We keep getting asked by fairs and dinosaur parks for a mid-size tyrannosaurus they can stand near an entrance or in a hall. I want an animatronic one: fixed in place, crouching on an imitation rock with its tail up, scaly skin, proper teeth. It should breathe, blink, open its mouth, turn its head, swing its tail and move its arms. The big moment is when the head comes up at someone: at least 0.7 m of rise at the snout, in under 4 seconds. It starts when a visitor walks up, or from a radio remote, and it roars. We'd build 30 a year.

It has to fit a 4.2 by 2.1 m patch of floor, control gear included, at every point of its movement, and stay under a 2.6 m ceiling. The attendant's emergency stop may stand outside that patch, because it must go to the barrier, in sight of the jaws. Keep it under 400 kg so small venues can lift it in. It gets one 220 V single-phase earthed socket and may draw 1,300 W. The floor takes M12 anchors, and they must be reachable with the rock in place. It always stands under a roof. It must hold its pose when the power goes off. People will pat it and lean a hand on it, and sooner or later somebody puts a hand in the mouth, so no more than 150 N at the teeth.

We have saws, lathes, a mill, a welding bay and a paint booth. Outside we have regular suppliers for castings, sheet metal, laser work, rubber and foam moulding, plastics, printing, springs, hydraulics, gearboxes, electronics and circuit boards. Electricians at the venues are hard to find, so a park's own handyman should be able to get at the drives and plugs.

**Design reasoning**

**1. What has to move, and how heavy it is**

- Estimated moving masses: torso with drives 99 kg, neck 14, head 23, jaw 7, arms 3, tail 8; 154 kg in all.
- About the hips they pull down with roughly 1,070 N m. That puts their common centre 1,070 / (154 × 9.81) = 0.71 m ahead of the hips.
- About the neck's root, head and jaw give about 200 N m.
- A hand's push on the skin is taken as 100 N.

**2. Raise the head with hips and neck together**

- A neck that swings 20° lifts the snout only 0.45 m, because the snout is 1.3 m from its axis.
- Pitching the whole body 10° at the hips as well brings the rise to 0.87 m.
- Moving legs would put driven joints under the full weight, so the legs are fixed and carry one hip shaft.
- Other axes: head yaw ±20°, jaw 30°, arms 24°, tail ±15°, eyelids 60°, breathing. The tail's tip has no motor; a link from the torso bends it along.

**3. Worm gearmotors with cranks**

- Air cylinders need a compressor and sink when the pressure goes. A gearbox directly on the hip shaft would have to hold over 1,000 N m without help from springs.
- A self-locking worm gearmotor turns a short crank, whose rod rocks a long lever. A full turn of the crank bounds the travel, so a control fault cannot overrun the joint.
- There are no encoders; each gearmotor parks itself by a switch. Poses between the ends depend on timing.

**4. Springs carry part of the weight**

Each torso spring pulls about 1,480 N at a 205 mm lever: 2 × 1,480 × 0.205 = 607 N m at the lowest pose. With the body raised they still give about 370 N m. The neck's pair gives 2 × 580 × 0.14 = 162 N m at the lowest pose.

| Axis | Needed, N m | Drive gives (torque / throw × lever), N m |
|---|---|---|
| Torso | 1,070, less springs | 170 / 0.038 × 0.40 = 1,790 |
| Neck | 200, less springs | 64 / 0.026 × 0.15 = 370 |
| Head yaw | 20 to hold, near 50 to start | 14 / 0.028 × 0.08 = 40 |
| Jaw | 25 | 8 / 0.024 × 0.09 = 30 to open; to close, see 8 |
| Arms | 12 | 6 / 0.019 × 0.09 = 28 |
| Tail | 40 | 14 / 0.022 × 0.08 = 51 |
| Breathing | 8 | 14, direct |

The needs are estimates, and the rod's slant takes up to a tenth off what a drive gives. The torso and neck drives can lift without their springs.

**5. Hips that catch the body**

- The hip shaft is 35 mm, in two pillow blocks 300 mm apart. Weight, springs and rod together load each block with less than 3 kN.
- The torso's crank passes up to 255 N m, or 20 kN at the key. In a 15 mm crank a 14 mm key would be pressed with 20,400 / (14 × 3) = 486 MPa, above the yield of S355. A boss makes room for a 22 mm key, at 309 MPa. The boss is why this crank is milled and the others are cut from plate.
- If the torso's rod fails at the lowest pose, a wing of the spring saddle lands on the torque arm after about 6 mm. From the raised pose the body first sinks through its 10°, slowed only by the springs. A hydraulic damper between hip frame and spine must brake that fall but run free upward, or it would load the lift; it has to be sized for about 1,070 − 370 = 700 N m. This need is missed: the damper's stroke and lever, and seats for it clear of the springs and drives, are still to be worked out.
- If the neck's rod fails with the head raised, the head sinks through 20° in the same way, under about 200 − 60 = 140 N m. A damper or catch for it isn't in the model yet either.

**6. Skeleton and base**

- Frames are S355 square tube and laser-cut plate, welded. Legs are 60 × 60 × 4: the right leg alone, with its foot 1,045 mm behind the moving masses' centre, would see 1,510 × 1,045 / 15,690 = 101 MPa.
- The spine has two 40 × 40 × 3 chords 330 mm apart, joined by posts, hip cheeks and motor plates.
- The base reaches to x = 700, while the moving masses centre at x = -30, so the figure does not lean on its anchors to stand.
- Four outriggers run out under the rock's skirt. Their M12 anchor holes and lifting eyes stay in the open.
- Hoops of 6 and 8 mm rod carry the foam and press 1 mm into it.

**7. Skin that slides instead of stretching**

- At the top of the neck joint the surface travels 278 mm × 20° = 97 mm. One continuous hide would have to stretch or fold by that much and would load the drive.
- The skin ends there in a 5 mm cuff that slides with 3 mm of play over a round end of the next skin. Tail and head joints work the same way.
- Each flank is thinned to a 24 mm membrane, 250 by 430 mm. A cam with 10 mm of lift moves two rockers with a 2:1 ratio, so the flanks swell 20 mm.

**8. A mouth that gives way**

- The jaw's rod is a 150 N gas traction spring with 50 mm stroke. The crank moves 48 mm, so a jaw that is kept from closing can stay open through a whole turn.
- With the jaw nearly shut, link and closing spring together give nominally 150 × 0.087 + 158 × 0.078 = 25 N m, as asked; a spring that pulls 99 N there would give only 21. That leaves nothing over for the rubbing of the skin, so full closing with the head raised isn't shown. A softer spring, drawn up further, must pull harder here without passing today's pull at the open end; then closing is to be tested. With the jaw open the spring pulls 243 N, and the two give (150 + 243) × 0.09 = 35 N m. At the rearmost tooth, 257 mm from the axis, that is 138 N before the jaw's own weight is taken off. Opening against the spring takes 243 × 0.09 = 22 N m of the drive's 30.
- A soft curtain and a sill close the gullet, to keep hands away from the hinge.

**9. Power, control and cables**

- A 24 V, 80 A supply feeds all drives. All at once they would load it with 48 A, and 71 A in the peaks; with staggered starts it gives 40 A at most.
- The latching stop on a 0.8 m post drops the main contactor. A separate reset pulls it in again.
- The harness leaves the box behind the rock, climbs the left leg behind its tubes, and ends at a junction box with keyed sockets in the belly. Each moving joint that the cables cross has a slack loop.

**Making, at 30 a year**

- Tube: sawn, with mitred ends and cross holes. Plate: laser cut; threads and motor holes are drilled in a jig. No casting patterns are needed.
- Shafts, pins and sleeves: turned. Hoops and bows: bent in one plane.
- Skin, rock and mouth linings: foam pressed in two-part moulds, with a slide for the tooth sockets in head and jaw. Body skins split along the middle, limbs along their own plane, so they strip from the mould and close round the frame. The belly hatch's screw holes are bored afterwards.
- The 60 teeth, the claws, eyeballs and lids: printed in PA12, which needs no tools for several small curved shapes.
- Control box: galvanised sheet, cut and folded.
- Tension springs: wound from spring steel, phosphated and oiled. Show board: FR4, from a circuit-board supplier.
- Bought: gearmotors, eyelid servo, bearing units, rod ends, gas spring, eye bolts, electrical units.

**Assembly and service**

1. Weld and paint each frame with its hoops.
2. Lower the spine onto the hip frame; fit flaps, arm shaft, tail and neck, then the torso drive, skull, eyes, jaw and the arms' drive. The end screws of torso crank and breathing cam go in before the rod and the flaps.
3. Hook on the torso and neck springs slack, with the joints raised, and draw them up by their eye bolts.
4. Lay the harness and run the bare frame.
5. Glue on the skins, jaw and head first, torso last; fit arms and legs.
6. Bolt the figure to the base, close the rock round the legs, fit the control box, then the outer leg skins and toes.

A belly hatch, 625 by 250 mm and held by four M10 screws sunk in the foam, opens the way to the torso, neck, arm and breathing drives, the spring nuts and the junction box. From its two magnets alone a visitor could pull it off and reach the turning cranks; they only carry it while the screws go in.

**Check against the brief**

- Floor: met; 3.7 m of 4.2 m long over the full movement, 1.86 m of 2.1 m wide from anchor plate to control box.
- Height: met; 2.32 m of 2.6 m at the tail's tip, which sinks as the head rises.
- Snout rise: met by geometry, 0.87 m against 0.7 m. At 5°/s the torso's crank makes half a turn in 3.4 s, and at 10°/s the neck's does so in 3.1 s; to be timed with the skin on.
- Mass: met by estimate, against 400 kg; nominally 300 kg, though the moving 154 kg and an estimated 180 kg of legs, base, rock and controls point to nearly 340 kg; to be weighed.
- Power: met by calculation, 1,080 W. All drives at once would take 48 A × 24 V / 0.89 = 1,300 W running, with no margin, and about 1,900 W in the 71 A peaks. So the show board starts the neck half a second after the torso, and rests the small axes while these two run. Then 21 A for the torso, 16 A for the starting neck and 3 A for sound and controls make 40 A, or 1,080 W, and the head is up after 0.5 + 3.1 = 3.6 seconds. The torso's own start takes less, 31 + 3 = 34 A, and so do the small axes when they start together, 21 + 3 = 24 A.
- Force at the teeth: not shown yet; 138 N calculated, against 150 N; to be tested, since a gas spring stiffens as it moves. Drawn out by 48 mm it may pull 150 × 0.257 / 0.09 − 243 = 185 N at most, which its maker's force curve has to show first.
- Pose without power: met by the worms, except that a hand can push the jaw open.
- Anchors (14 mm holes beyond the rock's edge), single socket (one 10 A plug), movable stop (5 m of cable), start by infrared sensor or remote, roar by loudspeaker: met.
- Handyman's access: missed in part. Four drives and the junction box lie above the hatch, but the tail's drive is awkward to reach beyond the hips, and those of head, jaw and eyelids lie behind glued skins. Rump, neck and head each need a screwed hatch over their drives and plugs, at the cost of more moulds and seams. Still to be shown: that the neck's hatch clears the head's collar, which slides behind it, and that the jaw's gearmotor, 205 mm long, can be turned out between hoops 160 mm apart.
- A leaning hand: to be tested on the 5 mm cuffs and the 24 mm flanks; whichever gives way needs a thicker wall or a backing.
- Roof: needed, because the lapped skin and the vented box let rain in.

Weak spots: starting the head's yaw may ask more than the rated 38 N m, though less than the 57 N m peak; the show board must then start it more gently. The thighs brush the belly, and their inner skins must be cut back where they rub. Seams between skin halves stay visible unless they are filled. A person's weight on the rock is still to be tested.

The model that follows lacks four things asked for above, and all hold up its release: the hip damper, the neck's damper or catch, the jaw's softer closing spring, and the hatches in rump, neck and head.

design.py (build123d, millimetres) builds the pieces and their assembly, and ends with product, the parts list, where each made piece names the folder of its shop programs. Its other words: bodies: what moves as one, the first standing still; joins: how the copies of a body hold; joints: a tree, each at 0 in the pose drawn; loops: pins that close a linkage; followers: pushed along until they touch; springs: their two ends; cables: drawn only; order: each copy with the way it comes from, and how far; show: about six seconds of the product at work; yearly: how many are made in a year; spec: the ratings, loads, sizes and flows of such a product; drives: what moves each axis. Part 1 of 5:

FILE: design.py
"""Animatronic tyrannosaurus: a welded steel skeleton, rocked by worm gearmotors and cranks, under a sculpted foam skin."""
import math
import random
from bisect import bisect
from collections import namedtuple
from contextlib import contextmanager
from copy import deepcopy
from functools import cache
from itertools import accumulate, pairwise

from build123d import *
from build123d.topology.shape_core import SkipClean
from build123d.topology.two_d import BRepBuilderAPI_MakeFace


YEARLY = 30
SIDES = (-1, 1)  # right, left
LOW = (Align.CENTER, Align.CENTER, Align.MIN)
HIGH = (Align.CENTER, Align.CENTER, Align.MAX)

# ---------------------------------------------------------------- axes
HIP_X, HIP_Z = -740, 1400
SPINE_DROOP, HEAD_DROOP, MOUTH_DROOP = 12, 30, 42
NECK_AT, TAIL_AT, TIP_AT = 1120, -450, -900  # along the spine from the hips
NECK_RUN, NECK_RISE = 240, 235  # from the neck's axis to the middle of the head's
JAW_AT = (150, -100)
SHOULDER_AT = (880, -228)
EYE_AT, EYE_Y = (390, 160), 152
HIPS = Pos(HIP_X, 0, HIP_Z)
SPINE = HIPS * Rot(0, SPINE_DROOP, 0)
NECK_ROOT = SPINE * Pos(NECK_AT, 0, 0)
NECK = NECK_ROOT * Rot(0, HEAD_DROOP - SPINE_DROOP, 0)
HEAD = NECK * Pos(NECK_RUN, 0, NECK_RISE)
JAW = HEAD * Pos(JAW_AT[0], 0, JAW_AT[1]) * Rot(0, MOUTH_DROOP - HEAD_DROOP, 0)
SHOULDER = SPINE * Pos(SHOULDER_AT[0], 0, SHOULDER_AT[1])
TAIL = SPINE * Pos(TAIL_AT, 0, 0)
TIP = SPINE * Pos(TIP_AT, 0, 0)
SIDE_ON = Rot(90, 0, 0)  # lays a sketch in the side view, z to the right flank
END_ON = Plane.YZ.location  # lays a sketch across the body, z forward
OVER = Rot(180, 0, 0)
EYES = HEAD * Pos(EYE_AT[0], 0, EYE_AT[1]) * Rot(0, 0, 180) * END_ON
NECK_SWING, HEAD_SWING, TAIL_SWING = (0, 20), (-20, 20), (-15, 15)
LIMB_Y = 255  # the plane in which the skins of legs and arms are split


def at(frame, x=0, y=0, z=0):
    return (frame * Pos(x, y, z)).position


def way(frame, x=0, y=0, z=0):
    return at(frame, x, y, z) - frame.position


def polar(radius, angle, centre=(0, 0)):
    return centre[0] + radius * math.cos(math.radians(angle)), centre[1] + radius * math.sin(math.radians(angle))


def heading(a, b):
    return math.degrees(math.atan2(b[1] - a[1], b[0] - a[0]))


def turns(points):
    """The angle through which a line turns left at each of its points."""
    headings = [heading(a, b) for a, b in pairwise(points)]
    return [0, *((b - a + 180) % 360 - 180 for a, b in pairwise(headings)), 0]


def beside(points, offset):
    """A line parallel to the given one, on its left."""
    headings = [heading(*points[:2])] + [heading(a, b) for a, b in pairwise(points)]
    return [polar(offset / math.cos(math.radians(turn / 2)), h + turn / 2 + 90, p) for p, h, turn in zip(points, headings, turns(points))]


def both_sides(points):
    return [*points, *((x, -y, *rest) for x, y, *rest in reversed(points))]


# ---------------------------------------------------------------- the skin's form
# A row is a section: x, z of its upper edge, x, z of its lower edge, half width, fullness (2 is an ellipse), and where
# A stroke is a ridge or a crease: half width, height, length of its plates (0 for none), and its path.
# A lap is a joint of the skin, where a thin cuff slides over the end of the next skin: its axis and swing, the row of the cuff's rim,
# the side on which the inner skin lies (1 is ahead), and how far that skin's collar reaches under the cuff at the top, the middle and the bottom.
Lap = namedtuple("Lap", "axis swing row inner collar")


def rim_row(frame, top, bottom, half):
    a, b = (at(frame, x, 0, z) for x, z in (top, bottom))
    return a.X, a.Z, b.X, b.Z, half, 2.2, 0.5


TIP_LAP = Lap(TIP, (-17, 17), rim_row(TIP, (0, 206), (0, -41), 105), -1, (22, 38, 22))
TAIL_LAP = Lap(TAIL, TAIL_SWING, rim_row(TAIL, (0, 268), (0, -138), 178), -1, (30, 58, 30))
NECK_LAP = Lap(NECK_ROOT * SIDE_ON, NECK_SWING, rim_row(NECK_ROOT, polar(278, 108), polar(278, -90), 228), 1, (10, 25, 115))
HEAD_LAP = Lap(HEAD, HEAD_SWING, rim_row(HEAD, (-72, 312), (-20, -358), 236), 1, (62, 82, 55))
BODY = [
    (-1867, 2318, -1877, 2318, 5, 2, 0.5), (-1854, 2303, -1884, 2299, 14, 2, 0.5), (-1835, 2257, -1886, 2246, 23, 2, 0.5),
    (-1817, 2177, -1882, 2161, 31, 2, 0.5), (-1802, 2096, -1877, 2073, 37, 2, 0.5), (-1777, 2016, -1861, 1977, 45, 2, 0.5),
    (-1731, 1943, -1838, 1874, 58, 2, 0.5), (-1666, 1874, -1800, 1767, 74, 2, 0.5), (-1616, 1820, -1727, 1648, 89, 2.1, 0.5),
    TIP_LAP.row, (-1486, 1755, -1540, 1495, 115, 2.2, 0.5), (-1379, 1740, -1425, 1437, 133, 2.2, 0.5),
    (-1245, 1744, -1318, 1399, 152, 2.2, 0.5), TAIL_LAP.row, (-977, 1759, -1103, 1280, 222, 2.2, 0.5),
    (-804, 1755, -965, 1158, 272, 2.2, 0.5), (-632, 1744, -781, 1016, 305, 2.2, 0.5), (-460, 1717, -613, 924, 325, 2.2, 0.52),
    (-287, 1683, -440, 882, 340, 2.2, 0.55), (-123, 1633, -276, 882, 345, 2.2, 0.57), (31, 1571, -115, 859, 328, 2.2, 0.58),
    (172, 1495, 38, 836, 292, 2.25, 0.58), (287, 1445, 172, 840, 255, 2.2, 0.55), NECK_LAP.row, (430, 1444, 335, 914, 220, 2.2, 0.5),
    (536, 1495, 394, 932, 215, 2.2, 0.5), (697, 1552, 460, 947, 225, 2.2, 0.5), HEAD_LAP.row, (850, 1543, 512, 958, 238, 2.2, 0.5),
    (961, 1483, 643, 959, 243, 2.25, 0.56), (1038, 1414, 732, 909, 245, 2.3, 0.6), (1099, 1338, 812, 828, 238, 2.4, 0.6),
    (1187, 1284, 912, 767, 224, 2.6, 0.6), (1272, 1208, 1003, 710, 198, 2.7, 0.6), (1348, 1135, 1080, 664, 174, 2.7, 0.62),
    (1448, 1066, 1160, 629, 158, 2.7, 0.66), (1524, 982, 1195, 614, 148, 2.7, 0.7), (1578, 897, 1210, 602, 141, 2.7, 0.72),
    (1601, 798, 1218, 591, 136, 2.6, 0.72), (1586, 710, 1222, 580, 132, 2.5, 0.72), (1547, 645, 1222, 568, 128, 2.4, 0.72),
    (1498, 587, 1218, 557, 122, 2.3, 0.72), (1425, 507, 1210, 541, 112, 2.2, 0.72),
]
LOWER_JAW = [
    *BODY[BODY.index(HEAD_LAP.row) + 1:][:3], (1053, 1265, 812, 828, 226, 2.4, 0.58), (1111, 1112, 912, 767, 196, 2.5, 0.52),
    (1149, 982, 996, 717, 160, 2.6, 0.45), (1195, 882, 1072, 652, 130, 2.6, 0.42), (1233, 813, 1149, 587, 112, 2.6, 0.4),
    (1272, 763, 1233, 537, 101, 2.6, 0.36), (1295, 737, 1310, 518, 94, 2.5, 0.33), (1310, 729, 1371, 526, 90, 2.4, 0.3),
    (1321, 729, 1409, 557, 88, 2.3, 0.3), (1333, 737, 1463, 614, 86, 2.3, 0.3),
]
RIGHT_LEG = [
    (-729, 1599, -772, 1599, 3, 1.7, 0.5), (-665, 1581, -851, 1578, 26, 1.7, 0.5), (-604, 1535, -919, 1531, 62, 1.8, 0.5),
    (-565, 1456, -955, 1460, 110, 1.9, 0.5), (-547, 1356, -944, 1371, 160, 2.1, 0.5), (-490, 1274, -926, 1274, 195, 2.2, 0.5),
    (-454, 1170, -904, 1192, 205, 2.3, 0.5), (-458, 1049, -887, 1135, 192, 2.3, 0.5), (-479, 949, -876, 1110, 175, 2.3, 0.5),
    (-561, 884, -883, 1095, 160, 2.2, 0.5), (-644, 824, -930, 1067, 150, 2.2, 0.5), (-751, 774, -994, 995, 135, 2.2, 0.5),
    (-865, 738, -1030, 906, 112, 2.2, 0.5), (-944, 713, -1098, 838, 100, 2.3, 0.5), (-980, 695, -1173, 791, 98, 2.4, 0.5),
    (-987, 681, -1205, 745, 98, 2.4, 0.5), (-990, 641, -1201, 659, 96, 2.4, 0.5), (-997, 559, -1183, 570, 96, 2.4, 0.5),
    (-983, 470, -1187, 470, 104, 2.4, 0.5), (-958, 405, -1208, 387, 118, 2.4, 0.5), (-944, 327, -1183, 327, 122, 2.4, 0.5),
    (-958, 241, -1151, 241, 105, 2.4, 0.5),
]
LEFT_LEG = [  # above the shin
    (-715, 1600, -760, 1600, 3, 1.7, 0.5), (-640, 1580, -840, 1570, 26, 1.7, 0.5), (-560, 1530, -905, 1500, 66, 1.8, 0.5),
    (-480, 1450, -930, 1400, 125, 1.9, 0.5), (-395, 1355, -890, 1240, 180, 2.1, 0.5), (-310, 1255, -760, 1090, 200, 2.2, 0.5),
    (-255, 1150, -650, 1010, 190, 2.3, 0.5), (-235, 1040, -620, 970, 170, 2.3, 0.5), (-245, 935, -610, 920, 150, 2.2, 0.5),
    (-278, 833, -613, 853, 125, 2.2, 0.5), (-359, 763, -645, 772, 104, 2.3, 0.5), (-355, 743, -658, 690, 98, 2.4, 0.5),
    (-335, 727, -605, 625, 96, 2.4, 0.5), (-286, 698, -490, 580, 96, 2.4, 0.5), (-212, 653, -400, 518, 100, 2.4, 0.5),
    (-131, 596, -359, 445, 112, 2.4, 0.5), (-65, 526, -310, 379, 120, 2.4, 0.5), (-49, 437, -221, 330, 105, 2.4, 0.5),
]
RIGHT_ARM = [
    (86, 1067, 64, 1067, 3, 2, 0.5), (122, 1052, 25, 1049, 36, 2, 0.5), (147, 1013, -4, 1002, 64, 2, 0.5),
    (129, 949, -11, 942, 66, 2, 0.5), (93, 877, -21, 888, 54, 2, 0.5), (64, 827, -43, 827, 50, 2, 0.5),
    (61, 806, -50, 774, 49, 2, 0.5), (72, 791, -11, 731, 47, 2, 0.5), (114, 770, 72, 702, 42, 2, 0.5),
    (175, 745, 132, 670, 37, 2, 0.5), (218, 709, 164, 645, 38, 2.2, 0.5), (229, 648, 179, 630, 42, 2.6, 0.5),
]
LEFT_ARM = [
    (86, 1067, 64, 1067, 3, 2, 0.5), (122, 1052, 25, 1049, 36, 2, 0.5), (147, 1013, -4, 1002, 64, 2, 0.5),
    (129, 949, -11, 942, 66, 2, 0.5), (125, 880, 10, 880, 54, 2, 0.5), (135, 825, 25, 805, 50, 2, 0.5),
    (163, 804, 69, 755, 48, 2, 0.5), (196, 768, 131, 718, 44, 2, 0.5), (241, 710, 180, 674, 39, 2, 0.5),
    (282, 657, 217, 629, 37, 2.2, 0.5), (290, 596, 233, 592, 42, 2.6, 0.5),
]
TAIL_FOLDS = [
    (11, -4, 0, [(-1726, 12, 1934), (-1751, 57, 1900), (-1797, 54, 1850)]),
    (12, -4, 0, [(-1671, 14, 1877), (-1700, 69, 1835), (-1755, 64, 1760)]),
    (12, -5, 0, [(-1617, 16, 1819), (-1647, 85, 1758), (-1691, 73, 1662)]),
    (13, -5, 0, [(-1486, 38, 1749), (-1526, 108, 1672), (-1567, 81, 1549)]),
    (13, -5, 0, [(-1392, 48, 1733), (-1423, 125, 1634), (-1442, 96, 1489)]),
    (13, -5, 0, [(-1275, 56, 1733), (-1315, 142, 1615), (-1328, 109, 1452)]),
    (13, -6, 0, [(-1141, 77, 1736), (-1168, 166, 1616), (-1172, 165, 1468), (-1119, 149, 1365)]),
    (13, -7, 0, [(-1060, 95, 1735), (-1093, 186, 1615), (-1084, 207, 1487), (-1006, 213, 1340)]),
    (13, -7, 0, [(-987, 144, 1712), (-1036, 209, 1597), (-1026, 229, 1470), (-971, 236, 1355)]),
    (12, -6, 0, [(-1145, 183, 1524), (-1089, 198, 1433), (-990, 213, 1318)]),
    (22, 8, 0, [(-1650, 81, 1624), (-1514, 93, 1530), (-1335, 120, 1471), (-1179, 146, 1427), (-1054, 192, 1359), (-952, 223, 1290)]),  # edge of the belly
]
TORSO_FOLDS = [
    (20, 13, 0, [(-448, 334, 1228), (-421, 322, 1121), (-336, 302, 1041), (-212, 273, 987), (-106, 286, 996), (-17, 307, 1053)]),  # double fold of the flank
    (11, -9, 0, [(-434, 335, 1227), (-403, 327, 1133), (-324, 312, 1060), (-209, 292, 1012), (-113, 300, 1020), (-28, 313, 1072)]),
    (16, 11, 0, [(-443, 312, 1099), (-383, 288, 1026), (-269, 246, 965), (-144, 242, 947), (-36, 271, 973)]),
    (10, -7, 0, [(-445, 321, 1131), (-395, 306, 1064), (-284, 270, 990), (-160, 261, 967), (-53, 286, 997)]),
    (110, 14, 0, [(-315, 336, 1333), (-243, 345, 1194), (-157, 340, 1159)]),  # ribs
    (70, -13, 0, [(-71, 281, 1435), (-42, 323, 1262), (-55, 326, 1121)]),
    (80, 18, 0, [(71, 277, 1328), (107, 289, 1188), (98, 290, 1100)]),  # shoulder blade
    (11, -8, 0, [(-57, 290, 1004), (-11, 310, 1072), (63, 299, 1097), (141, 275, 1069), (179, 241, 990)]),  # rings over the shoulder
    (11, -7, 0, [(-44, 317, 1079), (6, 315, 1124), (77, 298, 1136), (164, 272, 1102), (208, 240, 1011), (181, 206, 933)]),
    (11, -6, 0, [(-60, 314, 1122), (19, 313, 1181), (123, 301, 1168), (197, 260, 1083)]),
    (15, 8, 0, [(131, 193, 902), (202, 206, 944), (254, 209, 989), (331, 149, 967)]),
    (10, -3.5, 0, [(-435, 206, 1633), (-410, 304, 1471), (-412, 336, 1298)]),
    (10, -3.5, 0, [(-354, 219, 1607), (-351, 323, 1402), (-370, 339, 1194)]),
    (10, -3.5, 0, [(-287, 239, 1571), (-305, 330, 1367), (-320, 333, 1122)]),
    (10, -3.5, 0, [(-222, 250, 1543), (-223, 336, 1333), (-266, 323, 1079)]),
    (10, -3.5, 0, [(-158, 251, 1523), (-169, 338, 1298), (-211, 316, 1057)]),
    (10, -3.5, 0, [(-93, 256, 1489), (-105, 334, 1263), (-154, 317, 1057)]),
    (13, -7, 0, [(205, 185, 1395), (236, 247, 1219), (223, 244, 1040)]),
    (13, -9, 0, [(311, 129, 1401), (287, 228, 1253), (252, 245, 1094), (231, 217, 982)]),
    (13, -9, 0, [(371, 130, 1394), (332, 223, 1235), (273, 237, 1093)]),
    (13, -7, 0, [(-546, 286, 1525), (-527, 319, 1401), (-469, 331, 1311)]),  # ahead of the thigh
    (60, 10, 0, [(-904, 214, 1644), (-726, 205, 1669), (-540, 232, 1621)]),  # hip bone
]
NECK_FOLDS = [
    (13, -10, 0, [(435, 145, 1394), (383, 214, 1252), (346, 221, 1127), (291, 205, 1016)]),
    (14, -11, 0, [(551, 159, 1431), (458, 203, 1307), (412, 215, 1163), (365, 186, 1032)]),
    (18, 8, 0, [(585, 176, 1425), (493, 208, 1302), (444, 213, 1162)]),
    (14, -11, 0, [(624, 198, 1404), (535, 215, 1296), (477, 215, 1188), (445, 179, 1048)]),
    (12, -8, 0, [(827, 207, 1398), (704, 220, 1369), (595, 222, 1307), (524, 219, 1217), (501, 196, 1088)]),
    (14, -14, 0, [(874, 218, 1339), (773, 233, 1322), (666, 232, 1297), (576, 225, 1229), (543, 211, 1126), (568, 145, 1007)]),  # fold behind the skull
    (18, 9, 0, [(849, 216, 1361), (757, 229, 1347), (656, 227, 1322), (577, 224, 1268)]),
    (11, -8, 0, [(719, 239, 1268), (633, 232, 1250), (580, 225, 1182), (580, 205, 1089), (622, 129, 994)]),
    (10, -5, 0, [(842, 169, 1461), (729, 187, 1446), (626, 195, 1411)]),
    (10, -5, 0, [(551, 207, 1308), (615, 215, 1352)]),
    (16, 7, 0, [(307, 218, 1065), (398, 207, 1107), (506, 210, 1136)]),
    (10, -5, 0, [(420, 212, 1134), (472, 207, 1185), (521, 214, 1226)]),  # wrinkles of the throat
    (10, -5, 0, [(408, 194, 1069), (402, 113, 965)]),
    (10, -5, 0, [(487, 196, 1088), (483, 118, 984)]),
]
JOWL = [
    (12, -10, 0, [(724, 241, 1241), (661, 237, 1233), (619, 230, 1175), (628, 202, 1070), (703, 92, 944)]),
    (85, 16, 0, [(698, 232, 1129), (732, 209, 1036), (782, 192, 960)]),
]
FACE = [
    (36, 30, 52, [(1049, 163, 1297), (1106, 120, 1297), (1159, 103, 1280), (1196, 115, 1244), (1213, 141, 1195), (1231, 157, 1137)]),  # brow
    (24, 15, 42, [(1235, 155, 1137), (1287, 139, 1091), (1352, 126, 1046), (1418, 119, 993), (1469, 112, 939)]),  # ridge of the nose
    (26, 13, 0, [(1054, 145, 1317), (977, 183, 1345), (904, 213, 1332), (847, 230, 1305)]),
    (10, -9, 0, [(1035, 172, 1296), (974, 194, 1323), (919, 216, 1311), (856, 233, 1280)]),
    (48, -17, 0, [(954, 216, 1279), (911, 233, 1241), (901, 241, 1183)]),  # hollow behind the eye
    (28, 12, 0, [(1011, 195, 1277), (974, 223, 1218), (963, 234, 1139), (1000, 231, 1063), (1073, 218, 1022)]),  # cheek bone
    (80, -15, 0, [(1104, 189, 1207), (1087, 210, 1151)]),  # eye socket
    (13, 6, 0, [(1146, 180, 1195), (1138, 170, 1223), (1107, 175, 1234), (1075, 190, 1224), (1060, 204, 1197), (1068, 210, 1170), (1098, 206, 1159), (1131, 194, 1167), (1146, 180, 1195)]),  # rings round the eye
    (8, -6, 0, [(1138, 162, 1237), (1082, 178, 1243), (1041, 204, 1210), (1040, 217, 1162), (1083, 213, 1134), (1133, 198, 1145), (1163, 175, 1187)]),
    (8, -7, 0, [(1073, 176, 1251), (1018, 210, 1214), (1010, 224, 1153), (1053, 222, 1110), (1117, 208, 1106), (1171, 184, 1143)]),
    (8, -6, 0, [(1012, 209, 1228), (983, 229, 1160), (1018, 228, 1093), (1092, 215, 1069), (1167, 192, 1101)]),
    (8, -6, 0, [(1001, 230, 1103), (1054, 223, 1048), (1122, 208, 1057), (1197, 180, 1105)]),
    (72, -23, 0, [(1253, 167, 999), (1284, 161, 926), (1370, 146, 878)]),  # hollow ahead of the eye
    (50, 14, 0, [(1277, 161, 970), (1323, 155, 902)]),
    (9, -6, 0, [(1254, 162, 1058), (1186, 188, 1003), (1183, 182, 921), (1266, 161, 837), (1371, 145, 805), (1434, 134, 854), (1429, 128, 931)]),
    (9, -7, 0, [(1215, 172, 1107), (1289, 147, 1060), (1376, 132, 1002), (1446, 122, 934)]),
    (24, 9, 0, [(1206, 178, 1089), (1154, 198, 1034), (1133, 199, 961)]),
    (8, -5, 0, [(1204, 180, 1078), (1140, 202, 1034), (1086, 213, 992)]),
    (8, -5, 0, [(1150, 191, 930), (1191, 172, 840), (1286, 154, 778), (1372, 142, 759)]),
    (30, 9, 0, [(1485, 108, 927), (1502, 114, 865)]),  # nostril
    (15, -27, 0, [(1492, 107, 920), (1503, 109, 890), (1501, 114, 862)]),
    (23, 10, 44, [(760, 242, 1229), (821, 244, 1180), (886, 244, 1100), (956, 235, 1027), (1040, 221, 979), (1107, 201, 925), (1161, 179, 852), (1209, 165, 791), (1281, 150, 729), (1374, 135, 674), (1460, 114, 638)]),  # upper lip
]
CHIN = [
    (24, 10, 44, [(712, 240, 1190), (762, 239, 1123), (827, 236, 1035), (906, 221, 965), (996, 195, 909), (1055, 166, 857), (1100, 138, 778), (1154, 118, 710), (1234, 101, 639), (1307, 86, 590), (1363, 64, 558)]),  # lower lip
    (42, -14, 0, [(788, 216, 999), (868, 212, 931), (965, 190, 871)]),
    (40, 9, 0, [(784, 133, 894), (919, 152, 817), (1061, 109, 711), (1180, 83, 604)]),
    (8, -5, 0, [(690, 237, 1169), (735, 229, 1093), (808, 224, 1004), (897, 213, 931), (990, 189, 879)]),
]
RIGHT_LEG_FOLDS = [
    (12, -11, 0, [(-915, 85, 1396), (-819, 133, 1405), (-723, 133, 1412), (-631, 110, 1401), (-561, 70, 1350), (-489, 40, 1266)]),  # creases of the thigh
    (11, -9, 0, [(-813, 130, 1412), (-763, 107, 1464), (-695, 101, 1459)]),
    (11, -9, 0, [(-686, 74, 1501), (-628, 50, 1504), (-573, 40, 1436), (-562, 62, 1359)]),
    (11, -8, 0, [(-902, 106, 1334), (-811, 167, 1324), (-742, 171, 1340)]),
    (12, -10, 0, [(-874, 134, 1250), (-786, 185, 1279), (-692, 196, 1269), (-616, 191, 1245)]),
    (11, -8, 0, [(-726, 183, 1312), (-647, 169, 1318), (-565, 150, 1283), (-510, 127, 1232)]),
    (11, -8, 0, [(-857, 147, 1221), (-760, 197, 1191), (-673, 205, 1179), (-601, 195, 1138)]),
    (10, -6, 0, [(-770, 153, 1378), (-685, 151, 1365), (-591, 136, 1323)]),
    (10, -6, 0, [(-674, 203, 1226), (-593, 189, 1225), (-519, 152, 1200)]),
    (11, -7, 0, [(-881, 105, 1401), (-815, 120, 1430), (-742, 132, 1418)]),
    (11, -7, 0, [(-783, 191, 1237), (-712, 203, 1223), (-651, 204, 1196)]),
    (14, -13, 0, [(-854, 132, 1157), (-792, 165, 1107), (-747, 165, 1045), (-732, 155, 962)]),  # back of the knee
    (10, -6, 0, [(-732, 187, 1103), (-688, 170, 1015), (-673, 140, 918)]),
    (10, -6, 0, [(-660, 191, 1087), (-613, 168, 998), (-558, 130, 951)]),
    (10, -5, 0, [(-904, 99, 1038), (-852, 141, 965), (-860, 134, 872)]),
    (10, -5, 0, [(-925, 116, 996), (-885, 148, 940), (-890, 131, 875)]),  # wrinkles of the shin
    (10, -5, 0, [(-993, 96, 875), (-958, 109, 839), (-951, 106, 791)]),
    (75, 14, 0, [(-839, 134, 1027), (-910, 129, 936)]),  # calf
    (70, 12, 0, [(-508, 148, 1166), (-516, 137, 1026)]),  # knee
    (30, -9, 0, [(-721, 142, 904), (-862, 130, 853), (-1025, 100, 799)]),
    (45, 10, 0, [(-1130, 87, 769), (-1106, 97, 736)]),  # ankle
    (10, -5, 0, [(-1094, 89, 790), (-1025, 98, 758), (-972, 79, 731)]),
    (30, 13, 27, [(-1055, 93, 679), (-1059, 93, 568), (-1052, 102, 466), (-1029, 112, 393)]),  # plates of the instep
    (24, 11, 27, [(-1010, 67, 666), (-1014, 65, 559), (-996, 66, 461), (-970, 59, 410)]),
    (16, -8, 0, [(-1099, 97, 673), (-1095, 97, 535), (-1093, 117, 401)]),
]
LEFT_LEG_FOLDS = [
    (12, -11, 0, [(-901, 62, 1379), (-760, 124, 1412), (-601, 133, 1400), (-451, 91, 1370)]),
    (11, -9, 0, [(-819, 76, 1471), (-700, 84, 1489), (-570, 73, 1471)]),
    (12, -10, 0, [(-859, 97, 1260), (-701, 173, 1300), (-521, 176, 1292)]),
    (11, -8, 0, [(-760, 135, 1161), (-601, 197, 1209), (-400, 154, 1251)]),
    (14, -13, 0, [(-640, 66, 1011), (-541, 169, 1031), (-449, 166, 990)]),
    (70, 12, 0, [(-329, 145, 1179), (-310, 147, 1062)]),
    (10, -6, 0, [(-620, 68, 761), (-520, 104, 768), (-400, 82, 769)]),
]
LEFT_INSTEP = [
    (28, 12, 27, [(-339, 70, 699), (-249, 78, 640), (-160, 85, 576), (-99, 91, 510)]),
    (16, -8, 0, [(-450, 96, 661), (-329, 99, 578), (-240, 114, 500)]),
    (45, 10, 0, [(-600, 84, 700), (-569, 88, 678)]),
    (11, -7, 0, [(-500, 115, 820), (-510, 98, 720), (-491, 84, 621)]),
]
SHOULDER_FOLDS = [
    (8, -5, 0, [(-4, 25, 974), (35, 50, 1017), (91, 56, 1022), (135, 29, 982)]),
    (8, -5, 0, [(-8, 24, 931), (42, 64, 966), (113, 43, 949)]),
    (7, -4, 0, [(-14, 21, 896), (35, 60, 917), (89, 36, 895)]),
]
ELBOW_FOLDS = [
    (7, -4, 0, [(-28, 30, 841), (14, 50, 837), (57, 18, 817)]),
    (7, -4, 0, [(-21, 36, 764), (17, 48, 795), (57, 19, 803)]),
    (7, -4, 0, [(-9, 37, 875), (31, 54, 885), (64, 41, 867)]),
    (7, -3, 0, [(80, 37, 764), (67, 44, 743), (51, 32, 721)]),  # rings of the forearm
    (7, -3, 0, [(125, 34, 744), (112, 40, 723), (96, 24, 700)]),
    (7, -3, 0, [(146, 26, 676), (170, 35, 714), (193, 14, 730)]),
]
# ---------------------------------------------------------------- sculpting
PLATE_FURROW, BED_EDGE, DEGREE = 8, 90, 3
CUFF, CUFF_PLAY, COLLAR_STEP, LAP_RAMP, LAP_REACH = 5, 3, 3.5, 30, 300
Grain = namedtuple("Grain", "spans unevenness slope")
SCALY, CHISELLED, SMOOTH = Grain(4, 3, 0.25), Grain(3, math.inf, 0), Grain(6, 0, 0)
SCALE_TOP, SCALE_SCATTER, SCALE_STRIP = 0.55, 0.24, 0.03  # the share of its top, how far its corners stray, and the back draft that foam strips from


def through(rows, step, size):
    """For each gap between two rows, rows about one step apart on a smooth curve; size measures a gap."""
    gaps = [size(a, b) for a, b in pairwise(rows)]
    rates = [[(v - u) / gap for u, v in zip(a, b)] for (a, b), gap in zip(pairwise(rows), gaps)]
    slopes = [rates[0], *([(p * h + q * g) / (g + h) for p, q in zip(a, b)] for (a, b), (g, h) in zip(pairwise(rates), pairwise(gaps))), rates[-1]]
    spans = []
    for (a, b), (p, q), gap in zip(pairwise(rows), pairwise(slopes), gaps):
        count = max(round(gap / step), 1)
        spans.append([tuple((1 + 2 * t) * (1 - t) ** 2 * u + t * (1 - t) ** 2 * gap * du + t * t * (3 - 2 * t) * v + t * t * (t - 1) * gap * dv
                            for u, v, du, dv in zip(a, b, p, q)) for t in (k / count for k in range(count))])
    return spans


def sections(rows, step, first=0, last=None):
    last = len(rows) - 1 if last is None else last
    spans = through(rows, step, lambda a, b: (math.dist(a[:2], b[:2]) + math.dist(a[2:4], b[2:4])) / 2)
    return [row for span in spans[first:last] for row in span] + [rows[last]]


def half_section(row, count):
    """Evenly spaced points from a row's upper edge round to its lower one, each with its normal and its distance from the nearer edge."""
    xa, za, xb, zb, half, fullness, widest = row
    depth = math.hypot(xb - xa, zb - za)
    dx, dz = (xb - xa) / depth, (zb - za) / depth
    fine = []
    for k in range(241):
        c, s = math.cos(k * math.pi / 240), math.sin(k * math.pi / 240) * (0 < k < 240)
        r = (abs(c) ** fullness + s ** fullness) ** (-1 / fullness)
        fine.append((depth * (widest - r * c * (widest if c > 0 else 1 - widest)), half * r * s))
    run = [0, *accumulate(math.dist(a, b) for a, b in pairwise(fine))]
    points = []
    for k in range(count):
        s = run[-1] * k / (count - 1)
        i = min(bisect(run, s), 240)
        (u0, y0), (u1, y1), length = fine[i - 1], fine[i], run[i] - run[i - 1]
        t = (s - run[i - 1]) / length
        u, lean = u0 + (u1 - u0) * t, (y0 - y1) / length
        points.append(((xa + dx * u, y0 + (y1 - y0) * t, za + dz * u), (dx * lean, (u1 - u0) / length, dz * lean), min(s, run[-1] - s)))
    return points


def cell(point, size):
    return tuple(math.floor(v / size) for v in point)


def around(index):
    i, j, k = index
    return [(i + a, j + b, k + c) for a in (-1, 0, 1) for b in (-1, 0, 1) for c in (-1, 0, 1)]


def relief(points, strokes):
    """How far the strokes raise each point."""
    rise = [0.0] * len(points)
    for half, height, plate, path in strokes:
        line = [p for span in through(path, 3, math.dist) for p in span] + [path[-1]]
        run = [0, *accumulate(math.dist(a, b) for a, b in pairwise(line))]
        near = {}
        for p, s in zip(line, run):
            for index in around(cell(p, half)):
                near.setdefault(index, []).append((p, s))
        (x0, x1), _, (z0, z1) = ((min(v) - half, max(v) + half) for v in zip(*line))
        for k, point in enumerate(points):
            if x0 < point[0] < x1 and z0 < point[2] < z1 and (close := near.get(cell(point, half))):
                distance, s = min((math.dist(point, p), s) for p, s in close)
                if distance < half:
                    plates = 1 - PLATE_FURROW / height * max(0, 1 - 1.7 * abs(math.sin(math.pi * s / plate))) if plate else 1
                    taper = min(1, 0.25 + min(s, run[-1] - s) / (4 * half)) if run[-1] > 8 * half and not plate else 1
                    rise[k] += height * plates * taper * (1 - (distance / half) ** (4 if plate else 2)) ** 2
    return rise


@cache
def block_centre(index):
    scatter = random.Random(str(index))
    return tuple(v + scatter.uniform(0.15, 0.85) for v in index)


@cache
def block_centres(index):
    return [block_centre(i) for i in around(index)]


def cracked(point, size):
    """0 on a block of the rock, -1 in the crack between two."""
    p = tuple(v / size for v in point)
    nearest, second = sorted(math.dist(p, c) for c in block_centres(cell(p, 1)))[:2]
    return -max(0, 1 - (second - nearest) / 0.45) ** 2


def outside(outline, x, z):
    """How far a point lies outside an outline; negative inside it."""
    inside, nearest = False, math.inf
    for (x0, z0), (x1, z1) in pairwise([*outline, outline[0]]):
        inside ^= (z0 > z) != (z1 > z) and x < x0 + (z - z0) * (x1 - x0) / (z1 - z0)
        t = min(max(((x - x0) * (x1 - x0) + (z - z0) * (z1 - z0)) / ((x1 - x0) ** 2 + (z1 - z0) ** 2), 0), 1)
        nearest = min(nearest, math.hypot(x - x0 - t * (x1 - x0), z - z0 - t * (z1 - z0)))
    return -nearest if inside else nearest


@cache
def lap_profile(lap, inset):
    """Radius and height of the body of revolution about a joint's axis that lies so far inside the cuff's rim."""
    spots = [at(lap.axis.inverse(), *(v - n * inset for v, n in zip(point, normal))) for point, normal, _ in half_section(lap.row, 29)[1:-1]]
    profile = [(math.hypot(spot.X, spot.Y), spot.Z) for spot in spots]
    if abs(way(lap.axis, z=1).Y) > 0.5:
        profile = both_sides(profile[len(profile) // 2 + 1:])
    return [(0, profile[0][1]), *profile, (0, profile[-1][1])]


@cache
def rim_planes(lap):
    """Where the cuff's rim stands on the inner skin at rest and at each end of the swing; z points out of the cuff."""
    xa, za, xb, zb = lap.row[:4]
    rim = Plane((xa, 0, za), z_dir=Vector(za - zb, 0, xb - xa) * lap.inner).location
    return [Plane(lap.axis * Rot(0, 0, -turn) * lap.axis.inverse() * rim) for turn in (0, *lap.swing)]


def lapped(lap, points, rises, is_cuff):
    """The rises of the points, so changed that a cuff keeps its wall, or that the inner skin clears the cuff as far as it travels."""
    profile, axis = lap_profile(lap, CUFF + CUFF_PLAY), Plane(lap.axis)
    for point, rise in zip(map(Vector, points), rises):
        ahead = [(point - rim.origin).dot(rim.z_dir) for rim in rim_planes(lap)]
        if abs(ahead[0]) < LAP_REACH:
            x, y, z = axis.to_local_coords(point)
            proud = outside(profile, math.hypot(x, y), z)
            free, fade = max(min(ahead), 0) ** 2 / LAP_RAMP - proud, min(abs(ahead[0]) / LAP_RAMP, 1)
            rise = max(rise * fade, CUFF + CUFF_PLAY - proud) if is_cuff else min(rise * fade + min(free, 0), free)
        yield rise


def spline_surface(net):
    """The B-spline surface over a net of poles."""
    surface = Face.make_surface_from_array_of_points([row[:DEGREE + 1] for row in net[:DEGREE + 1]], min_deg=DEGREE, max_deg=DEGREE).geom_adaptor()
    for insert_knot, spans in ((surface.InsertUKnot, len(net) - DEGREE), (surface.InsertVKnot, len(net[0]) - DEGREE)):
        for k in range(1, spans):
            insert_knot(k / spans, 1, 0)
    for i, row in enumerate(net, 1):
        for j, pole in enumerate(row, 1):
            surface.SetPole(i, j, pole.to_pnt())
    return surface


def facet(*corners):
    return Face(BRepBuilderAPI_MakeFace(Wire.make_polygon(corners).wrapped, True).Face())


def seat_of(foot):
    """The centre of four corners, and their outward normal."""
    a, b, c, d = foot
    up = (c - a).cross(d - b).normalized()
    return (a + b + c + d) / 4, up * math.copysign(1, up.Y)


def scute(foot, slope):
    """The faces of a scale on four corners: a flat top and its flanks. Without a slope, two chisel cuts."""
    a, b, c, d = foot
    if not slope:
        return [facet(a, b, c), facet(a, c, d)] if (c - a).length < (d - b).length else [facet(a, b, d), facet(b, c, d)]
    centre, up = seat_of(foot)
    sides, levels = list(pairwise([*foot, a])), [(corner - centre).dot(up) for corner in foot]
    rise = min(slope, up.Y + SCALE_STRIP) * min((centre - p).cross((q - p).normalized()).length for p, q in sides)
    peak = max(rise, rise / 2 + max(levels))
    height = peak - SCALE_TOP * (peak - max(levels))
    top = [corner + (centre + up * peak - corner) * ((height - level) / (peak - level)) for corner, level in zip(foot, levels)]
    return [facet(*top), *(facet(p, q, s, r) for (p, q), (r, s) in zip(sides, pairwise([*top, top[0]])))]


def unevenness(surface, along, across):
    """How far a cell of the surface departs from a plane."""
    spots = {(s, t): Vector(surface.Value(along[0] + s * (along[1] - along[0]), across[0] + t * (across[1] - across[0]))) for s in (0, 0.5, 1) for t in (0, 0.5, 1)}
    up = (spots[1, 1] - spots[0, 0]).cross(spots[0, 1] - spots[1, 0]).normalized()
    levels = [spot.dot(up) for spot in spots.values()]
    return max(levels) - min(levels)


def straighten(patch, poles):
    start, end = (Vector(patch.Pole(*pole)) for pole in (poles[0], poles[-1]))
    knots = [0, 0, *(k / (len(poles) - DEGREE) for k in range(len(poles) - 2)), 1, 1]
    for k, pole in enumerate(poles):
        patch.SetPole(*pole, (start + (end - start) * (sum(knots[k:k + DEGREE]) / DEGREE)).to_pnt())


def hide(surface, grain):
    """Cuts the surface into cells: the even ones become scales; those in the folds and on the beds stay as they are. Gives the faces, and the edges of the outermost cells."""
    us, vs = ([k / spans for k in (*range(0, spans - 1, grain.spans), spans)] for spans in (surface.NbUKnots() - 1, surface.NbVKnots() - 1))
    paved = {(i, j) for i, along in enumerate(pairwise(us)) for j, across in enumerate(pairwise(vs))
             if grain == CHISELLED or 0.05 < unevenness(surface, along, across) < grain.unevenness}

    @cache
    def corner(i, j):
        scatter, free = random.Random(f"{i} {j}"), {(i, j), (i - 1, j), (i, j - 1), (i - 1, j - 1)} <= paved
        return Vector(surface.Value(*(cuts[k] + free * cuts[1] * scatter.uniform(-SCALE_SCATTER, SCALE_SCATTER) for cuts, k in ((us, i), (vs, j)))))

    def foot(i, j):
        return [corner(i, j), corner(i + 1, j), corner(i + 1, j + 1), corner(i, j + 1)]

    @cache
    def seat(i, j):
        return seat_of(foot(i, j))

    def hollowness(i, j):
        """The sharpest valley between a cell and its neighbours; scales lie flatter in it."""
        centre, up = seat(i, j)
        others = [seat(k, m) for k, m in ((i - 1, j), (i + 1, j), (i, j - 1), (i, j + 1)) if 0 <= k < len(us) - 1 and 0 <= m < len(vs) - 1]
        return max(0, *((up - normal).dot((middle - centre).normalized()) for middle, normal in others))

    cells = {}
    for i, along in enumerate(pairwise(us)):
        band = surface.Copy()
        band.Segment(*along, 0, 1)
        for j, across in enumerate(pairwise(vs)):
            if (i, j) in paved:
                cells[i, j] = scute(foot(i, j), max(grain.slope - 0.7 * hollowness(i, j), grain.slope / 4))
                continue
            patch = band.Copy()
            patch.Segment(*along, *across)
            rows, columns = range(1, patch.NbUPoles() + 1), range(1, patch.NbVPoles() + 1)
            borders = {(i - 1, j): (rows[:1], columns), (i + 1, j): (rows[-1:], columns), (i, j - 1): (rows, columns[:1]), (i, j + 1): (rows, columns[-1:])}
            for neighbour in borders.keys() & paved:
                straighten(patch, [(row, column) for row in borders[neighbour][0] for column in borders[neighbour][1]])
            cells[i, j] = [Face(BRepBuilderAPI_MakeFace(patch, 1e-7).Face())]
    outermost = [face for (i, j), faces in cells.items() if i in (0, len(us) - 2) or j in (0, len(vs) - 2) for face in faces]
    return [face for faces in cells.values() for face in faces], ShapeList(outermost).edges()


def sculpt(rows, step, strokes=(), grain=SMOOTH, first=0, last=None, beds=(), cracks=(1, 0), slope=0, cuffs=(), under=None):
    """Half a body, on the +y side of its split, lofted through the rows, with the strokes and the cracks (spacing, depth) worked in.
    A bed (outline, level) is a flat for another piece to lie on; with a slope the body thickens toward -z.
    It ends in the cuffs of some laps, and lies under that of another."""
    rows = sections(rows, step, first, last)
    count = max(round(max(0.8 * math.dist(r[:2], r[2:4]) + 1.55 * r[4] for r in rows) / step), 9)
    net = [p for row in rows for p in half_section(row, count)]
    spots, points = [p for p, _, _ in net], []
    rises = [(rise + (cracks[1] and cracks[1] * cracked(p, cracks[0]))) * min(1, edge / (3 * step)) for (p, _, edge), rise in zip(net, relief(spots, strokes))]
    for lap in filter(None, (under, *cuffs)):
        rises = lapped(lap, spots, rises, lap is not under)
    for (p, normal, edge), rise in zip(net, rises):
        x, y, z = (v + n * rise for v, n in zip(p, normal))
        y *= (1 - slope * z) * (edge > 0.01)
        for outline, level in beds:
            flatness = min(max(0, 1 - outside(outline, p[0], p[2]) / BED_EDGE), 1) ** 4
            x, y, z = (v + (bed - v) * flatness for v, bed in zip((x, y, z), (p[0], min(y, level), p[2])))
        points.append(Vector(x, y, z))
    skin, edges = hide(spline_surface([points[k:k + count] for k in range(0, len(points), count)]), grain)
    chords = [Edge.make_line(points[0], points[count - 1]), Edge.make_line(points[-count], points[-1])]
    flats = [(Plane.XZ, chords), *((Plane(chord @ 0, z_dir=(chord % 0).cross(Vector(0, 1, 0))), [chord]) for chord in chords)]
    rims = [lines + [edge for edge in edges if all(abs(flat.to_local_coords(edge @ t).Z) < 0.001 for t in (0.3, 0.7))] for flat, lines in flats]
    return Solid(Shell([*skin, *(Face(Wire(rim)) for rim in rims)]))


# ---------------------------------------------------------------- skin, mouth, claws and rock
BODY_STROKES = TAIL_FOLDS + TORSO_FOLDS + NECK_FOLDS + JOWL + FACE
TIP_ROW, TAIL_ROW, NECK_ROW, HEAD_ROW = (BODY.index(lap.row) for lap in (TIP_LAP, TAIL_LAP, NECK_LAP, HEAD_LAP))
FLANK_Y = LIMB_Y - 3

# The rooms inside the foam, their round corners cut in narrow flats, by station: top, bottom, half width
TORSO_ROOM = {-460: (212, -82, 122), -335: (234, -127, 156), -252: (248, -167, 177), -160: (265, -220, 195), 170: (295, -365, 205), 318: (300, -365, 208),
              530: (290, -350, 215), 595: (285, -350, 258), 750: (258, -345, 258), 815: (240, -345, 238), 935: (214, -336, 206), 1130: (205, -205, 165)}
NECK_ROOM = {-140: (200, -205, 140), -85: (232, -212, 155), 0: (246, -215, 170), 60: (262, -185, 161), 170: (300, -160, 160), 480: (330, -100, 160)}
HEAD_ROOM = {-160: (130, -182, 177), -80: (250, -270, 177), 0: (272, -272, 178), 45: (280, -250, 182), 160: (270, -200, 185), 320: (225, -140, 165), 350: (222, -45, 145),
             560: (195, -70, 120), 680: (175, -95, 100), 790: (160, -115, 90), 900: (100, -110, 60)}
TAIL_ROOM = {-460: (160, 0, 70), -310: (152, -42, 80), -190: (168, -65, 98), -70: (195, -75, 110), 0: (208, -75, 120), 70: (205, -68, 122)}
TIP_ROOM = {-55: (135, 20, 55), 0: (152, 12, 68), 45: (150, 14, 66)}
ROOM_FLAT = 40  # half the flat along the top and the bottom of a room
JAW_ROOM, JAW_FLOOR = [(-60, 165), (230, 160), (300, 134), (466, 92), (690, 54), (715, 25)], -55
BEARING_WAY = [(-250, 100), (-16, 75)]  # the back of the jaw passes the head's lower bearing
# Between two hoops each flank is thinned to a membrane, with a flat pad for the breathing flap
FLANK_WALL, FLANK_PAD_Y, FLANK_MIDDLE = 24, 287, (673, -85)
FLANK_WINDOW, FLANK_PAD = (125, 260, 170), (50, 90, 90)  # from the middle: to each side, up and down
# The belly hatch, from the hips along the spine
HATCH, HATCH_HALF, HATCH_GAP = (180, 805), 125, 1
KEEPER_SCREWS = [(40, side * 26) for side in SIDES]  # M10, beside the magnet

# Legs: the middle line of the tubes as x, z from the foot up
LEG_TUBE, LEG_Y, BEAM_DROP, FOOT_Z = 60, LIMB_Y + 30, 90, 90
RIGHT_BONES = [(-1075, FOOT_Z), (-1075, 735), (-625, 1030), (HIP_X, HIP_Z - BEAM_DROP)]
LEFT_BONES = [(-215, FOOT_Z), (-215, 480), (-520, 730), (-400, 1120), (HIP_X, HIP_Z - BEAM_DROP)]
HIP_WINDOW, HARNESS_WAY = 140, 28
POCKET_R, POCKET_DEPTH = 125, 115  # cores out the thigh
THIGH_ROWS, SHOULDER_ROWS = 9, 5
Leg = namedtuple("Leg", "rows folds inner_folds inner_from inner_widths bones sole pocket toes dewclaw")
LEGS = {-1: Leg(RIGHT_LEG, RIGHT_LEG_FOLDS, (), 6, (2, 4, 16, 50, 92, 112), RIGHT_BONES, 245, (-660, 1170),
                Pos(-1075, -LIMB_Y - 8, 368) * Rot(0, 14, 0), Pos(-1016, -205, 590) * Rot(0, 0, 35) * Rot(0, 62, 0)),
        1: Leg(LEFT_LEG, LEFT_LEG_FOLDS + LEFT_INSTEP, LEFT_INSTEP, 6, (2, 4, 26, 95), LEFT_BONES, 410, (-500, 1185),
               Pos(-195, LIMB_Y, 548) * Rot(0, 25, 0), Pos(-495, 183, 650) * Rot(0, 0, -70) * Rot(0, 68, 0))}
TOE = [(x, half, x, -half, half, 2.1, 0.5) for x, half in ((30, 56), (80, 55), (140, 46), (198, 48), (228, 42), (244, 30))]
TOE_PLATES = [(36, 10, 27, [(60, 55, 0), (140, 46, 0), (228, 42, 0)])]
TOE_SPLAY, TOE_ROOT, TOE_NOTCH = (-38, 0, 38), 66, 38  # the toes are squeezed into a notch across the foot
FINGER = [(x, half, x, -half, half, 2, 0.5) for x, half in ((0, 20), (22, 18), (42, 20), (60, 17), (72, 13))]
FINGER_CREASES = [(7, -3, 0, [(x, 4, -19), (x, 19, 0), (x, 4, 19)]) for x in (24, 56)]
FINGER_GAP = 41
Horn = namedtuple("Horn", "d length curl root_d root")  # a tooth or claw: it curls through so many degrees
HORN_TAPER, HORN_CHAMFER = ((0, 1), (0.25, 0.95), (0.5, 0.78), (0.75, 0.5), (1, 0.14)), 0.8  # shares of its length and of its girth
FOOT_CLAW, HAND_CLAW = Horn(56, 82, 80, 20, 30), Horn(23, 46, 55, 10, 16)

# Arms: the middle line of the tube as x, z
SHOULDER_XZ = (at(SHOULDER).X, at(SHOULDER).Z)
ARM_TUBE, ARM_HUB_D, ARM_HUB_LENGTH, ARM_HUB_Y = 16, 35, 34, LIMB_Y - 16
Arm = namedtuple("Arm", "rows folds bones")
ARMS = {-1: Arm(RIGHT_ARM, SHOULDER_FOLDS + ELBOW_FOLDS, [SHOULDER_XZ, (0, 785), (175, 692)]), 1: Arm(LEFT_ARM, SHOULDER_FOLDS, [SHOULDER_XZ, (72, 815), (232, 675)])}

# The mouth, from the jaw's axis: along, half width, height
UPPER_LIP = [(-100, 238, 78), (-17, 242, 82), (83, 242, 67), (190, 233, 60), (287, 219, 82), (369, 201, 86), (450, 181, 69), (536, 163, 55), (635, 147, 56), (744, 133, 80),
             (800, 120, 97), (840, 100, 110), (872, 68, 120), (890, 25, 126)]
LOWER_LIP = [(-100, 236, 63), (-14, 238, 48), (88, 236, 27), (190, 217, 25), (294, 190, 41), (379, 159, 42), (466, 133, 19), (547, 114, 5), (654, 97, 5), (737, 85, 14),
             (790, 64, 23), (825, 22, 29)]
# Behind its axis the jaw ends in a ball (radius, half width) that turns in the cheeks, and slopes down to pass under the palate
JOWL_BALL, JOWL_PLAY = [(56, 300), (58, 257), (84, 238), (122, 208), (158, 150), (178, 80), (184, 20)], 2
MOUTH_CORNER, THROAT, JAW_HEEL = (-114, 70), (70, -250), [(-250, -70), (-42, 52)]
GUM = 7
# The roots pass through the gums, and are glued into holes in the foam of the jaws
LARGE_TOOTH, MIDDLE_TOOTH, SMALL_TOOTH = Horn(24, 62, 20, 12, 55), Horn(20, 45, 20, 10, 48), Horn(14, 27, 20, 7, 32)
UPPER_TEETH = {SMALL_TOOTH: (257, 283, 312, 343, 377, 858, 880), MIDDLE_TOOTH: (415, 461, 700, 732, 764, 796, 828), LARGE_TOOTH: (509, 552, 593, 632, 667)}
LOWER_TEETH = {SMALL_TOOTH: tuple(range(450, 800, 34))}
GULLET, CHEEK_Y, CHEEK_WALL = (168, 140), 150, 4
CHEEK_WEB = [(-95, 74), (-17, 78), (83, 63), (190, 56), (228, 65), (205, 10), (220, -48), (60, -48), (-95, 30)]
# A curtain hangs from the palate across the gullet; a sill on the floor of the mouth meets its hem when the jaw is open
CURTAIN_HEM, SILL_AT, SILL_TOP, WEB_PLAY = -52, 186, 50, 3
TONGUE = {294: (62, 10), 379: (72, 20), 466: (68, 24), 547: (58, 24), 654: (42, 18), 737: (14, 6)}  # half width and height

EYE_R, LID_R, LID_WALL, LID_LEVER = 33, 34, 2.5, 44

# The rock: rows across it at each x (back edge, front edge, height)
ROCK = [(x, -front, x, -back, height, 7, 0.5) for x, back, front, height in (
    (-1335, -70, -410, 20), (-1318, -30, -460, 150), (-1280, 25, -515, 240), (-1180, 140, -580, 268), (-1060, 380, -620, 274), (-930, 600, -640, 280), (-800, 690, -650, 298),
    (-500, 700, -660, 296), (-200, 670, -650, 280), (100, 630, -660, 250), (400, 650, -640, 246), (650, 680, -620, 252), (800, 660, -590, 244), (865, 620, -550, 205),
    (900, 575, -510, 115), (915, 545, -485, 20))]
ROCK_SLOPE, ROCK_CRACKS = 0.0004, (250, 13)
ROCK_CREASES = [
    (215, 140, 0, [(-260, 282, -270), (-120, 274, -235)]),  # the stone under the left foot
    (170, 22, 0, [(-1100, 272, 255), (-1060, 272, 255)]), (150, 16, 0, [(-150, 276, 200), (-120, 276, 200)]),
    (150, 26, 0, [(-820, 296, -380), (-600, 298, -420)]), (130, 22, 0, [(540, 248, -420), (740, 248, -430)]), (110, -22, 0, [(-680, 298, -20), (-560, 297, 150)]),
    (30, -15, 0, [(-960, 278, -130), (-760, 298, -210), (-540, 297, -260)]), (26, 12, 0, [(-720, 298, -50), (-600, 298, -20), (-440, 294, 60)]),
    (30, -16, 0, [(-110, 272, -40), (-200, 280, 130), (-250, 283, 330)]), (26, 11, 0, [(230, 246, -330), (130, 248, -20), (20, 257, 280)]),
    (28, -12, 0, [(420, 246, -380), (560, 250, -180), (780, 246, -120)]), (26, 10, 0, [(200, 246, -40), (420, 246, 10), (620, 252, 160)]),
]
ROCK_ROOM, ROCK_DRAFT = [(-1268, -455), (-1010, -590), (780, -565), (838, 0), (780, 605), (-815, 645), (-952, 500), (-1132, 150), (-1260, -35)], 12
CEILING_Z, CEILING_TILT, ARCH_PRESS = 205, 5, 1
CEILING = Pos(0, 0, CEILING_Z) * Rot(CEILING_TILT, 0, 0)
DECK, DECK_PLY = (-62, -490, 700, 270), 9  # plywood let into the ceiling, where the rock is thin and may be stepped on
VAULT, VAULTS_AT = (200, 60, 160), [(-260, 270, 190), (-120, 235, 190)]  # cones that core out the stone under the left foot
ROCK_SPLIT = [(-1500, -LEG_Y), (-960, -LEG_Y), (-700, -120), (-520, 170), (-330, LEG_Y), (-60, LEG_Y), (300, 390), (1100, 330)]  # the halves part round the legs
PANEL_AT, PANEL_SIZE = (280, 500), (250, 170)
SENSOR_AT = (670, -478, 110)
REMOTE_AT = (-134, -200, 246)
STONE_AT = (262, 440, 282)
STONE = [(x, half, x, -half, height, 3, 0.5) for x, half, height in ((-70, 18, 10), (-58, 42, 38), (-25, 55, 52), (20, 58, 66), (56, 44, 60), (70, 20, 14))]


def prism(points, start, end, frame=Location()):
    with BuildPart() as part:
        with BuildSketch(Plane(frame * Pos(0, 0, start))):
            Polygon(*points, align=None)
        extrude(amount=end - start, dir=way(frame, z=1))
    return part.part


def peg(frame, radius, start, end):
    return Solid.make_cylinder(radius, end - start, Plane(frame * Pos(0, 0, start)))


def crosswise(x, z):
    return Pos(x, 0, z) * Rot(-90, 0, 0)

def room(frame, stations):
    with BuildPart() as part:
        for station, (top, bottom, half) in stations.items():
            flat = min(ROOM_FLAT, 0.38 * half)
            rise = (top - bottom) / 2 - half + flat
            corners = {0: (flat, rise), 90: (-flat, rise), 180: (-flat, -rise), 270: (flat, -rise)}
            with BuildSketch(Plane(frame * Pos(station, 0, (top + bottom) / 2) * END_ON)):
                Polygon(*(polar(half - flat, start + a, centre) for start, centre in corners.items() for a in range(0, 91, 9)), align=None)
        loft(ruled=True)
    return part.part


def ball(axis, profile):
    """A body of revolution about the z of a joint's frame."""
    with BuildPart() as part:
        with BuildSketch(Plane(axis * Rot(0, 0, -90) * SIDE_ON)):
            Polygon(*profile, align=None)
        revolve(axis=Axis(axis.position, way(axis, z=1)))
    return part.part


def socket_of(lap):
    return ball(lap.axis, lap_profile(lap, CUFF))


def sleeve(lap):
    """The half collar that stands out of a skin's end."""
    top, bottom = lap.row[:2], lap.row[2:4]
    down, depth = heading(top, bottom), math.dist(top, bottom)
    hem = [polar(length, down - 90 * lap.inner, polar(share * depth, down, top)) for share, length in zip((0, 0.5, 1), lap.collar)]
    return ball(lap.axis, lap_profile(lap, CUFF + CUFF_PLAY + COLLAR_STEP)) & prism([top, *hem, bottom], -350, 0, SIDE_ON)


def edge_of(rows):
    return [row[:2] for row in rows] + [row[2:4] for row in reversed(rows)]


def disc(x, z, radius):
    return [polar(radius, a, (x, z)) for a in range(0, 360, 30)]


# A moulded piece: its body, the rooms that open only through its flat faces, the cuts through its surface, and its collar
Form = namedtuple("Form", "body rooms cuts collar", defaults=((), (), None))


def broad_flats(body):
    return [flat for flat in body.faces() if len(flat.edges()) > 4 and flat.geom_type == GeomType.PLANE]


def lies_in(face, flats):
    return any(abs(Plane(flat).to_local_coords(face.center()).Z) < 0.001 for flat in flats)


def hollowed(form):
    """Joins the walls of the rooms and the collar to the body's flat faces."""
    core = form.rooms[0].fuse(*form.rooms[1:])
    flats = [flat for flat in broad_flats(form.body) if flat & core]
    ends = [flat for flat in flats if abs(flat.normal_at().Y) < 0.5]
    faces = [face for face in form.body.faces() if face not in flats]
    for flat in flats:
        faces += (flat.cut(core, form.collar) if form.collar and flat in ends else flat.cut(core)).faces()
    if form.collar:
        faces += [face for face in form.collar.cut(core).faces() if not lies_in(face, ends)]
    for flat in flats:
        core = core.split(Plane(flat), Keep.BOTTOM)
    return Solid(Shell(faces + [face for face in core.faces() if not lies_in(face, flats)]))


@cache
def moulded(form):
    with SkipClean():
        body = hollowed(form) if form.rooms else form.body
        with BuildPart() as part:
            add(body, clean=False)
            if form.cuts:
                add(form.cuts, clean=False, mode=Mode.SUBTRACT)
    return part.part


@cache
def tip_form():
    core = TIP * SIDE_ON * bent(TIP_CORE)
    return Form(sculpt(BODY, 9, BODY_STROKES, SCALY, 0, TIP_ROW, under=TIP_LAP), (room(TIP, TIP_ROOM), core), (), sleeve(TIP_LAP))


@cache
def tail_form():
    body = sculpt(BODY, 10, BODY_STROKES, SCALY, TIP_ROW, TAIL_ROW, cuffs=[TIP_LAP], under=TAIL_LAP)
    return Form(body, (room(TAIL, TAIL_ROOM), socket_of(TIP_LAP)), (), sleeve(TAIL_LAP))


def flank_patch(half, up, down):
    """An outline with cut corners round the middle of the flank, in the side view."""
    corner, middle = 0.4 * half, SPINE * Pos(FLANK_MIDDLE[0], 0, FLANK_MIDDLE[1])
    spots = [at(middle, x, 0, z) for z, x in both_sides([(up, half - corner), (up - corner, half), (corner - down, half), (-down, half - corner)])]
    return [(spot.X, spot.Z) for spot in spots]


def hatchway(gap=0):
    return prism(both_sides([(HATCH[0] + gap, HATCH_HALF - gap), (HATCH[1] - gap, HATCH_HALF - gap)]), -500, -280, SPINE)


def limb_beds(side):
    return [(edge_of(LEGS[side].rows[:THIGH_ROWS]), FLANK_Y), (edge_of(ARMS[side].rows[:SHOULDER_ROWS]), FLANK_Y)]


@cache
def torso_body(side):
    return sculpt(BODY, 10, BODY_STROKES, SCALY, TAIL_ROW, NECK_ROW, limb_beds(side), cuffs=[TAIL_LAP, NECK_LAP])


@cache
def torso_form(side):
    swells, pad = [stroke for stroke in TORSO_FOLDS if stroke[0] > FLANK_WALL], (flank_patch(*FLANK_PAD), FLANK_PAD_Y + FLANK_WALL)
    membrane = Pos(0, -FLANK_WALL, 0) * sculpt(BODY, 16, swells, SMOOTH, TAIL_ROW + 3, NECK_ROW - 1, [*limb_beds(side), pad])
    rooms = room(SPINE, TORSO_ROOM), socket_of(TAIL_LAP), socket_of(NECK_LAP), membrane & prism(flank_patch(*FLANK_WINDOW), -400, -100, SIDE_ON)
    windows = peg(crosswise(HIP_X, HIP_Z - BEAM_DROP), HIP_WINDOW, -10, 400), peg(crosswise(*SHOULDER_XZ), ARM_HUB_D / 2 + 5, -10, 400)
    return Form(torso_body(side), rooms, (*windows, hatchway()))


@cache
def hatch_form():
    with SkipClean():
        sleeve_r, recess_r = SLEEVE_D / 2 + 0.5, LARGE_WASHER[10][1] / 2 + 1
        stepped = [(0, 0), (sleeve_r, 0), (sleeve_r, SPRING_SLEEVE), (recess_r, SPRING_SLEEVE), (recess_r, 120), (0, 120)]
        holes = [face * turned(stepped) for face in hatch_screws()]
        return Form(torso_body(1) & hatchway(HATCH_GAP), cuts=(room(SPINE, TORSO_ROOM) & hatchway(-HATCH_GAP).moved(Pos(0, 0, 1)), *holes))
